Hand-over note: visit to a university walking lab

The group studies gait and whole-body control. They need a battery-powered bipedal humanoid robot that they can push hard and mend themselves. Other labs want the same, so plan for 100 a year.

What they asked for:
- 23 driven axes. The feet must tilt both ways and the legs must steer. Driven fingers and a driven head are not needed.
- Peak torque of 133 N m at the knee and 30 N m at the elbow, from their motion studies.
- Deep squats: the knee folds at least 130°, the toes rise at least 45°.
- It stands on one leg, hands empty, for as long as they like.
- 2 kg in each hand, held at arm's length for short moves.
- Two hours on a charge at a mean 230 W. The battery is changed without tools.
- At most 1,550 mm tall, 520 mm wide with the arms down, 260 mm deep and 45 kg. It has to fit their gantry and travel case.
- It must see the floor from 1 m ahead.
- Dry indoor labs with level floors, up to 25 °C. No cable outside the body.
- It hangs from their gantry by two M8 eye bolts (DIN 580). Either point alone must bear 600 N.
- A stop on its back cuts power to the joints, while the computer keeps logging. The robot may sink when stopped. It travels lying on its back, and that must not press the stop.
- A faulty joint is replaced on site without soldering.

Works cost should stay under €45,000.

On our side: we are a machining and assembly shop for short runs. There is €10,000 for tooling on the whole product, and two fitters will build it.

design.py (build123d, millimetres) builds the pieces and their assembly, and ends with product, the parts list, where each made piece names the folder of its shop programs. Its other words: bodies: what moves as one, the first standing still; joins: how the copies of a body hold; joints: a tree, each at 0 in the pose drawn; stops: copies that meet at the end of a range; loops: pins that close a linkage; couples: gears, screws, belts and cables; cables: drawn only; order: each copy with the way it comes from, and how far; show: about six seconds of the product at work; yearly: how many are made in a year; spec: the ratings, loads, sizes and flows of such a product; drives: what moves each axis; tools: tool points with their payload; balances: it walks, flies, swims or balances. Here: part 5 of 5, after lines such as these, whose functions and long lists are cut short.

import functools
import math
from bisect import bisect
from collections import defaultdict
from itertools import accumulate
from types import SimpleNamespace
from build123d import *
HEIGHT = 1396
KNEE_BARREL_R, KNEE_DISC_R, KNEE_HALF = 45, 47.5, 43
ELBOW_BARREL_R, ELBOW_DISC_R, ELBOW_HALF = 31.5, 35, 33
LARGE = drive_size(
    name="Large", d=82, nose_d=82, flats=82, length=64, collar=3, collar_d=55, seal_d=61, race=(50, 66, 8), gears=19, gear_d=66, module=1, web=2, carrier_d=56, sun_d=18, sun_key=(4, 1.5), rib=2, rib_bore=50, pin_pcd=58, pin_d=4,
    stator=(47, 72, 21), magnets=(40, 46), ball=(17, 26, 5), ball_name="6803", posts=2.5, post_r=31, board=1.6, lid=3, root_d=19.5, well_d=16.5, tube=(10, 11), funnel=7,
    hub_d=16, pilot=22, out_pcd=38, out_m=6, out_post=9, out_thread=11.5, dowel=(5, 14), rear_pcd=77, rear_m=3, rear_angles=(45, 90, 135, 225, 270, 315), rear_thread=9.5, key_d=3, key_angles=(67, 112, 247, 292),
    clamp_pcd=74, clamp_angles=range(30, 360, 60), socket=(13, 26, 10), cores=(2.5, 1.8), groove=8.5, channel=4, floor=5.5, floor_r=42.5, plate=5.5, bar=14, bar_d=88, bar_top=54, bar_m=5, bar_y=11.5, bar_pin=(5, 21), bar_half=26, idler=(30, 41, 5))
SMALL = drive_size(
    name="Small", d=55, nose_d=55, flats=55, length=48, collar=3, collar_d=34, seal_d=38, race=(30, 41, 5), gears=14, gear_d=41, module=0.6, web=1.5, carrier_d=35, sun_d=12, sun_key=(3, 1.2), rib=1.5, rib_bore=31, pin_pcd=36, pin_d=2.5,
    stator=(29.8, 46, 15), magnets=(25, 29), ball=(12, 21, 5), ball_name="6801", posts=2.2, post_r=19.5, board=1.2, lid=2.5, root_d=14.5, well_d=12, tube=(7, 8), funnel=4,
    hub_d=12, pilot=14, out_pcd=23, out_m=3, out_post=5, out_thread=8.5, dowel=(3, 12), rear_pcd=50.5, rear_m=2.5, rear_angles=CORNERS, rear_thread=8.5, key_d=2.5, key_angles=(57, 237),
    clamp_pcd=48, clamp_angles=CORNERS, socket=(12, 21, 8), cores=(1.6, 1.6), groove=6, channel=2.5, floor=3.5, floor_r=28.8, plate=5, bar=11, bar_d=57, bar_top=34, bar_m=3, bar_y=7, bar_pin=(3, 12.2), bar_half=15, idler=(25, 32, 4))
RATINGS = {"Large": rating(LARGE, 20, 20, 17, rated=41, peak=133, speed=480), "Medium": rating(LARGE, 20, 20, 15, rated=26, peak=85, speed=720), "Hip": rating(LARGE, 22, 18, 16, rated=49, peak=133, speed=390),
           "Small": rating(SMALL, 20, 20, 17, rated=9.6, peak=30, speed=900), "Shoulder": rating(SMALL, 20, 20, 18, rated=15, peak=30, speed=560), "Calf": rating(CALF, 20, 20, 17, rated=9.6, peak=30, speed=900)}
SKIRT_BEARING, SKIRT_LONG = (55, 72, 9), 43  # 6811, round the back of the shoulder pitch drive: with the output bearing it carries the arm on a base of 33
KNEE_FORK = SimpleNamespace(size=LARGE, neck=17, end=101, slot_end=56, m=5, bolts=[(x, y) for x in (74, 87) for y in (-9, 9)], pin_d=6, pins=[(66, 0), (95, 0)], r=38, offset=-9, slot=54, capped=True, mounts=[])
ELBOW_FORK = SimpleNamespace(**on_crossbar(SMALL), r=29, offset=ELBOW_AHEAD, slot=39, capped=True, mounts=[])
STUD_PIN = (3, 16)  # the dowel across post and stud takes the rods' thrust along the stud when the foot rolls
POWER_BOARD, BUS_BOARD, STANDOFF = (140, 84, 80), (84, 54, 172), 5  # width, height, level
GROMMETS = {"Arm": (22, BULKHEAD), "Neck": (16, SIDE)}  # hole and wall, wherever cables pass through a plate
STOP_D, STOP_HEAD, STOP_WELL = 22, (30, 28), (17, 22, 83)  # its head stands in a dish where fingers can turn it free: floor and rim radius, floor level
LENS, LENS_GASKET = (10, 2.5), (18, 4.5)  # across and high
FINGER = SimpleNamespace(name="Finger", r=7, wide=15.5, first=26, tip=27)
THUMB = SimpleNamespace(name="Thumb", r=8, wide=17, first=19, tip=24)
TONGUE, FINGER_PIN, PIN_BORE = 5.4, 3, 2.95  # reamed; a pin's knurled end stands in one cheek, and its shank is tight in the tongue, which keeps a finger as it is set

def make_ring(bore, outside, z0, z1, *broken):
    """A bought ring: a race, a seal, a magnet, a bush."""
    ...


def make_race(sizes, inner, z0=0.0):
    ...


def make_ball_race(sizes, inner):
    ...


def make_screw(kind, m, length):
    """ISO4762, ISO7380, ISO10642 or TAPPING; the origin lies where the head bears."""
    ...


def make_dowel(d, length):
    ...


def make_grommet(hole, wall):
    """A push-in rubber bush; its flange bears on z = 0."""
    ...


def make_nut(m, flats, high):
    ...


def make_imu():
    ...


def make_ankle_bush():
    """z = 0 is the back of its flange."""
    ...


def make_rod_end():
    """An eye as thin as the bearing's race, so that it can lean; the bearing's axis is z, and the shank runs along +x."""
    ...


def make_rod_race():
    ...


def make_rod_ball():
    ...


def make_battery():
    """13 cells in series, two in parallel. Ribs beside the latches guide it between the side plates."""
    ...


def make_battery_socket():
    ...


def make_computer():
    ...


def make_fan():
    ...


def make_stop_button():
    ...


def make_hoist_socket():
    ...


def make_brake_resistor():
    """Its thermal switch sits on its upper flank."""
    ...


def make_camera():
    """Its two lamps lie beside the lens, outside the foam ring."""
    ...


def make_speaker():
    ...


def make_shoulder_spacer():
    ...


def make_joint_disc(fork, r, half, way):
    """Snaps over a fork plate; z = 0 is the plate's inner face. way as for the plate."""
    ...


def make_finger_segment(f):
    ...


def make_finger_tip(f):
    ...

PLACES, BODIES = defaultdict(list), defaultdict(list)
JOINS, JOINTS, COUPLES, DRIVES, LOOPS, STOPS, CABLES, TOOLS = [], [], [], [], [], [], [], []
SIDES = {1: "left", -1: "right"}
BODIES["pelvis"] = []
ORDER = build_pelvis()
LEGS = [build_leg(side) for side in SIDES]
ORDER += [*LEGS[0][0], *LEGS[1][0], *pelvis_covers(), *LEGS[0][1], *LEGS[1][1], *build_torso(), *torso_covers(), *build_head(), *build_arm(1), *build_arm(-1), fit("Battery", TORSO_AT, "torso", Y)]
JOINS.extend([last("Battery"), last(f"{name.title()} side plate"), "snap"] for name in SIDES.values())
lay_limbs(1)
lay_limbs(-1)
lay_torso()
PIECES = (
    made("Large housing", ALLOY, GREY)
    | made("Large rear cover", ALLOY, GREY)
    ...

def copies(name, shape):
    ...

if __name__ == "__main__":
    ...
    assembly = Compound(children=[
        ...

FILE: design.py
        *copies("Elbow disc output", make_joint_disc(ELBOW_FORK, ELBOW_DISC_R, ELBOW_HALF, 1)),  # Elbow disc output
        *copies("Knee disc idler", make_joint_disc(KNEE_FORK, KNEE_DISC_R, KNEE_HALF, -1)),  # Knee disc idler
        *copies("Elbow disc idler", make_joint_disc(ELBOW_FORK, ELBOW_DISC_R, ELBOW_HALF, -1)),  # Elbow disc idler
        *copies("Finger segment", make_finger_segment(FINGER)),  # Finger segment
        *copies("Finger tip", make_finger_tip(FINGER)),  # Finger tip
        *copies("Thumb segment", make_finger_segment(THUMB)),  # Thumb segment
        *copies("Thumb tip", make_finger_tip(THUMB)),  # Thumb tip
        *copies("Shoulder spacer", make_shoulder_spacer()),  # Shoulder spacer
        *copies("Large idler bearing inner", make_race(LARGE.idler, True)),  # Large idler bearing inner
        *copies("Large idler bearing outer", make_race(LARGE.idler, False)),  # Large idler bearing outer
        *copies("Small idler bearing inner", make_race(SMALL.idler, True)),  # Small idler bearing inner
        *copies("Small idler bearing outer", make_race(SMALL.idler, False)),  # Small idler bearing outer
        *copies("Arm grommet", make_grommet(*GROMMETS["Arm"])),  # Arm grommet
        *copies("Neck grommet", make_grommet(*GROMMETS["Neck"])),  # Neck grommet
        *copies("Ankle bush", make_ankle_bush()),  # Ankle bush
        *copies("Rod end", make_rod_end()),  # Rod end
        *copies("Rod end race", make_rod_race()),  # Rod end race
        *copies("Rod end ball", make_rod_ball()),  # Rod end ball
        *copies("Thin nut M5", make_nut(5, 8, 2.5)),  # Thin nut M5
        *copies("Nut M8", make_nut(8, 13, 6.8)),  # Nut M8
        *copies("Pelvis inertial sensor", make_imu()),  # Pelvis inertial sensor
        *copies("Computer", make_computer()),  # Computer
        *copies("Battery", make_battery()),  # Battery
        *copies("Battery socket", make_battery_socket()),  # Battery socket
        *copies("Board spacer", make_ring(3.2, 6, 0, STANDOFF)),  # Board spacer
        *copies("Depth camera", make_camera()),  # Depth camera
        *copies("Lens gasket", make_ring(LENS[0] + 0.2, LENS_GASKET[0], 0, LENS_GASKET[1])),  # Lens gasket
        *copies("Loudspeaker", make_speaker()),  # Loudspeaker
        *copies("Fan", make_fan()),  # Fan
        *copies("Stop button", make_stop_button()),  # Stop button
        *copies("Stop button nut", make_ring(STOP_D, 28, 0, 4)),  # Stop button nut
        *copies("Hoist socket", make_hoist_socket()),  # Hoist socket
        *copies("Brake resistor", make_brake_resistor()),  # Brake resistor

        *copies("Shoulder bearing inner", make_ball_race(SKIRT_BEARING, True)),  # Shoulder bearing inner
        *copies("Shoulder bearing outer", make_ball_race(SKIRT_BEARING, False)),  # Shoulder bearing outer
        *copies("Finger pin", make_dowel(FINGER_PIN, 15)),  # Finger pin
        *copies("Knuckle pin", make_dowel(FINGER_PIN, 66)),  # Knuckle pin
        *copies("Button M3x6", make_screw("ISO7380", 3, 6)),  # Button M3x6
        *copies("Button M6x16", make_screw("ISO7380", 6, 16)),  # Button M6x16
        *copies("Cap M3x10", make_screw("ISO4762", 3, 10)),  # Cap M3x10
        *copies("Cap M3x12", make_screw("ISO4762", 3, 12)),  # Cap M3x12
        *copies("Cap M3x14", make_screw("ISO4762", 3, 14)),  # Cap M3x14
        *copies("Cap M3x16", make_screw("ISO4762", 3, 16)),  # Cap M3x16
        *copies("Cap M3x22", make_screw("ISO4762", 3, 22)),  # Cap M3x22
        *copies("Cap M3x6", make_screw("ISO4762", 3, 6)),  # Cap M3x6
        *copies("Cap M3x8", make_screw("ISO4762", 3, 8)),  # Cap M3x8
        *copies("Cap M4x16", make_screw("ISO4762", 4, 16)),  # Cap M4x16
        *copies("Cap M5x20", make_screw("ISO4762", 5, 20)),  # Cap M5x20
        *copies("Dowel 2.5x10", make_dowel(2.5, 10)),  # Dowel 2.5x10
        *copies("Dowel 3x10", make_dowel(3, 10)),  # Dowel 3x10
        *copies("Dowel 3x12", make_dowel(3, 12)),  # Dowel 3x12
        *copies("Dowel 3x16", make_dowel(*STUD_PIN)),  # Dowel 3x16
        *copies("Dowel 3x22", make_dowel(3, 22)),  # Dowel 3x22
        *copies("Dowel 4x14", make_dowel(4, 14)),  # Dowel 4x14
        *copies("Dowel 5x14", make_dowel(5, 14)),  # Dowel 5x14
        *copies("Dowel 6x14", make_dowel(6, 14)),  # Dowel 6x14
        *copies("Dowel 8x16", make_dowel(8, 16)),  # Dowel 8x16
        *copies("Dowel 8x30", make_dowel(8, 30)),  # Dowel 8x30
        *copies("Sunk M2.5x12", make_screw("ISO10642", 2.5, 12)),  # Sunk M2.5x12
        *copies("Sunk M2.5x14", make_screw("ISO10642", 2.5, 14)),  # Sunk M2.5x14
        *copies("Sunk M2.5x20", make_screw("ISO10642", 2.5, 20)),  # Sunk M2.5x20
        *copies("Sunk M2.5x8", make_screw("ISO10642", 2.5, 8)),  # Sunk M2.5x8
        *copies("Sunk M2x6", make_screw("ISO10642", 2, 6)),  # Sunk M2x6
        *copies("Sunk M3x10", make_screw("ISO10642", 3, 10)),  # Sunk M3x10
        *copies("Sunk M3x12", make_screw("ISO10642", 3, 12)),  # Sunk M3x12
        *copies("Sunk M3x16", make_screw("ISO10642", 3, 16)),  # Sunk M3x16
        *copies("Sunk M3x25", make_screw("ISO10642", 3, 25)),  # Sunk M3x25
        *copies("Sunk M3x8", make_screw("ISO10642", 3, 8)),  # Sunk M3x8
        *copies("Sunk M4x12", make_screw("ISO10642", 4, 12)),  # Sunk M4x12
        *copies("Sunk M4x14", make_screw("ISO10642", 4, 14)),  # Sunk M4x14
        *copies("Sunk M4x20", make_screw("ISO10642", 4, 20)),  # Sunk M4x20
        *copies("Sunk M5x16", make_screw("ISO10642", 5, 16)),  # Sunk M5x16
        *copies("Sunk M6x16", make_screw("ISO10642", 6, 16)),  # Sunk M6x16
        *copies("Tapping 2.2x9.5", make_screw("TAPPING", 2.2, 9.5)),  # Tapping 2.2x9.5
        *copies("Tapping 2.9x13", make_screw("TAPPING", 2.9, 13)),  # Tapping 2.9x13
        *copies("Tapping 2.9x19", make_screw("TAPPING", 2.9, 19)),  # Tapping 2.9x19
        *copies("Tapping 2.9x30", make_screw("TAPPING", 2.9, 30)),  # Tapping 2.9x30
    ])


def pose(seconds, **angles):
    move = {}
    for key, value in angles.items():
        axis = key.replace("_", " ")
        move |= {axis: value} if key == "waist" else {f"{name} {axis}": v for name, v in zip(SIDES.values(), value)}
    return {"move": move, "seconds": seconds}


SHOW = [
    {"light": True, "seconds": 0.3},
    pose(1, hip_pitch=(45, 0), hip_roll=(4, 0), hip_yaw=(-20, 0), knee=(85, 0), ankle_pitch=(-35, 0), shoulder_pitch=(-25, 35), shoulder_roll=(16, 16), elbow=(30, 70)),
    pose(0.7, hip_pitch=(0, 0), hip_roll=(0, 0), hip_yaw=(0, 0), knee=(0, 0), ankle_pitch=(0, 0), shoulder_pitch=(0, 0), elbow=(40, 40)),
    pose(1, hip_pitch=(0, 45), hip_roll=(0, 14), hip_yaw=(0, -20), knee=(0, 85), ankle_pitch=(0, 20), ankle_roll=(0, 10), shoulder_pitch=(35, -25), elbow=(70, 30)),
    pose(1.2, hip_pitch=(0, 0), hip_roll=(0, 0), hip_yaw=(0, 0), knee=(0, 0), ankle_pitch=(0, 0), ankle_roll=(0, 0), waist=35, shoulder_pitch=(60, 60), elbow=(45, 45), forearm_roll=(70, 70)),
    pose(1.2, waist=-20, shoulder_pitch=(10, 20), shoulder_roll=(16, 85), arm_yaw=(0, 80), elbow=(20, 95), forearm_roll=(0, -40)),
    pose(0.5, elbow=(20, 55)),
    pose(1.2, waist=0, shoulder_pitch=(0, 0), shoulder_roll=(0, 0), arm_yaw=(0, 0), elbow=(0, 0), forearm_roll=(0, 0))]

product = {
    "name": "Bipedal humanoid robot, 23 axes",
    "yearly": 100,
    "pieces": PIECES,
    "bodies": dict(BODIES),
    "joins": JOINS,
    "joints": JOINTS,
    "stops": STOPS,
    "loops": LOOPS,
    "couples": COUPLES,
    "drives": DRIVES,
    "tools": TOOLS,
    "balances": True,
    # Supply: battery 46.8 V (39 to 54.6), 5 A mean and 90 A peak, through the battery socket to the power board, its 80 A fuse and its inlet capacitor. The pack's data, thermistor and alarm go to the bus board, which sits the robot down before the pack cuts out.
    #   48 V drive rail, behind two switches in series; each is opened by its own contact of the stop button, and the second by a wireless stop as well. The second closes once a resistor has filled the drives' capacitors.
    #     A chopper puts the brake resistor across this rail from 56.7 V, behind a 5 A time-lag fuse; the resistor's thermal switch opens the first switch. Four trunks leave the rail, each with its own time-lag fuse and a CAN pair from the bus board.
    #     A trunk goes from drive to drive by plugs. The arms share one bus; in the last drive of each trunk a 120 ohm plug ends it.
    #     Left leg trunk, 40 A and 60 A for seconds, PTFE wire of 2.5 mm2 to its end: waist, hip pitch, hip roll, hip yaw, knee, both calf drives.
    #     Right leg trunk, the same: its six leg drives. Arm trunks, 15 A and 22 A for seconds, 0.8 mm2: shoulder pitch, shoulder roll, arm yaw, elbow, forearm roll.
    #     A trunk carries the drives' power, not their phase currents: a large drive takes 27 A at peak torque and seven tenths of its speed, and 8 A at peak torque standing still; a small one 12 A and 4 A.
    #     So hip pitch and knee can give their all together; the bus board shares out each trunk's limit, and the battery's 90 A, among the drives.
    #     In each drive the driver board feeds the stator through its three posts, and reads the phase currents, the winding's thermistor and the rotor and output encoder rings. There are no brakes.
    #   12 V, 5 A, from the power board behind a 3 A fuse: computer, both fans, and behind 0.5 A of its own the pelvis inertial sensor. The computer feeds the camera and the loudspeaker up the neck.
    #   5 V, 0.6 A: bus board and stop circuit, and through the bus board both ear lights, 75 mA each. These glow while the drives are enabled, breathe while they are off, and flash at a fault.
    # On the power board the CAN pairs have two-way JST GH plugs, the thermal switch a three-way one, and the fans two-way JST ZE plugs, so that none of these leads fits another's socket.
    "cables": CABLES,
    "order": ORDER,
    "show": SHOW,
    "spec": {"size": [None, 225, HEIGHT], "grams": 40000, "volts": 46.8, "watts": 230, "run_hours": 2,
             "loads": [{"on": "Left palm-1", "newtons": 20, "way": [0, 0, -1]}, {"on": "Hoist socket-1", "newtons": 600, "way": [0, 0, 1]}, {"joint": "left knee", "newton_metres": RATINGS["Large"]["peak"]}, {"joint": "left elbow", "newton_metres": RATINGS["Small"]["peak"]}]},
}
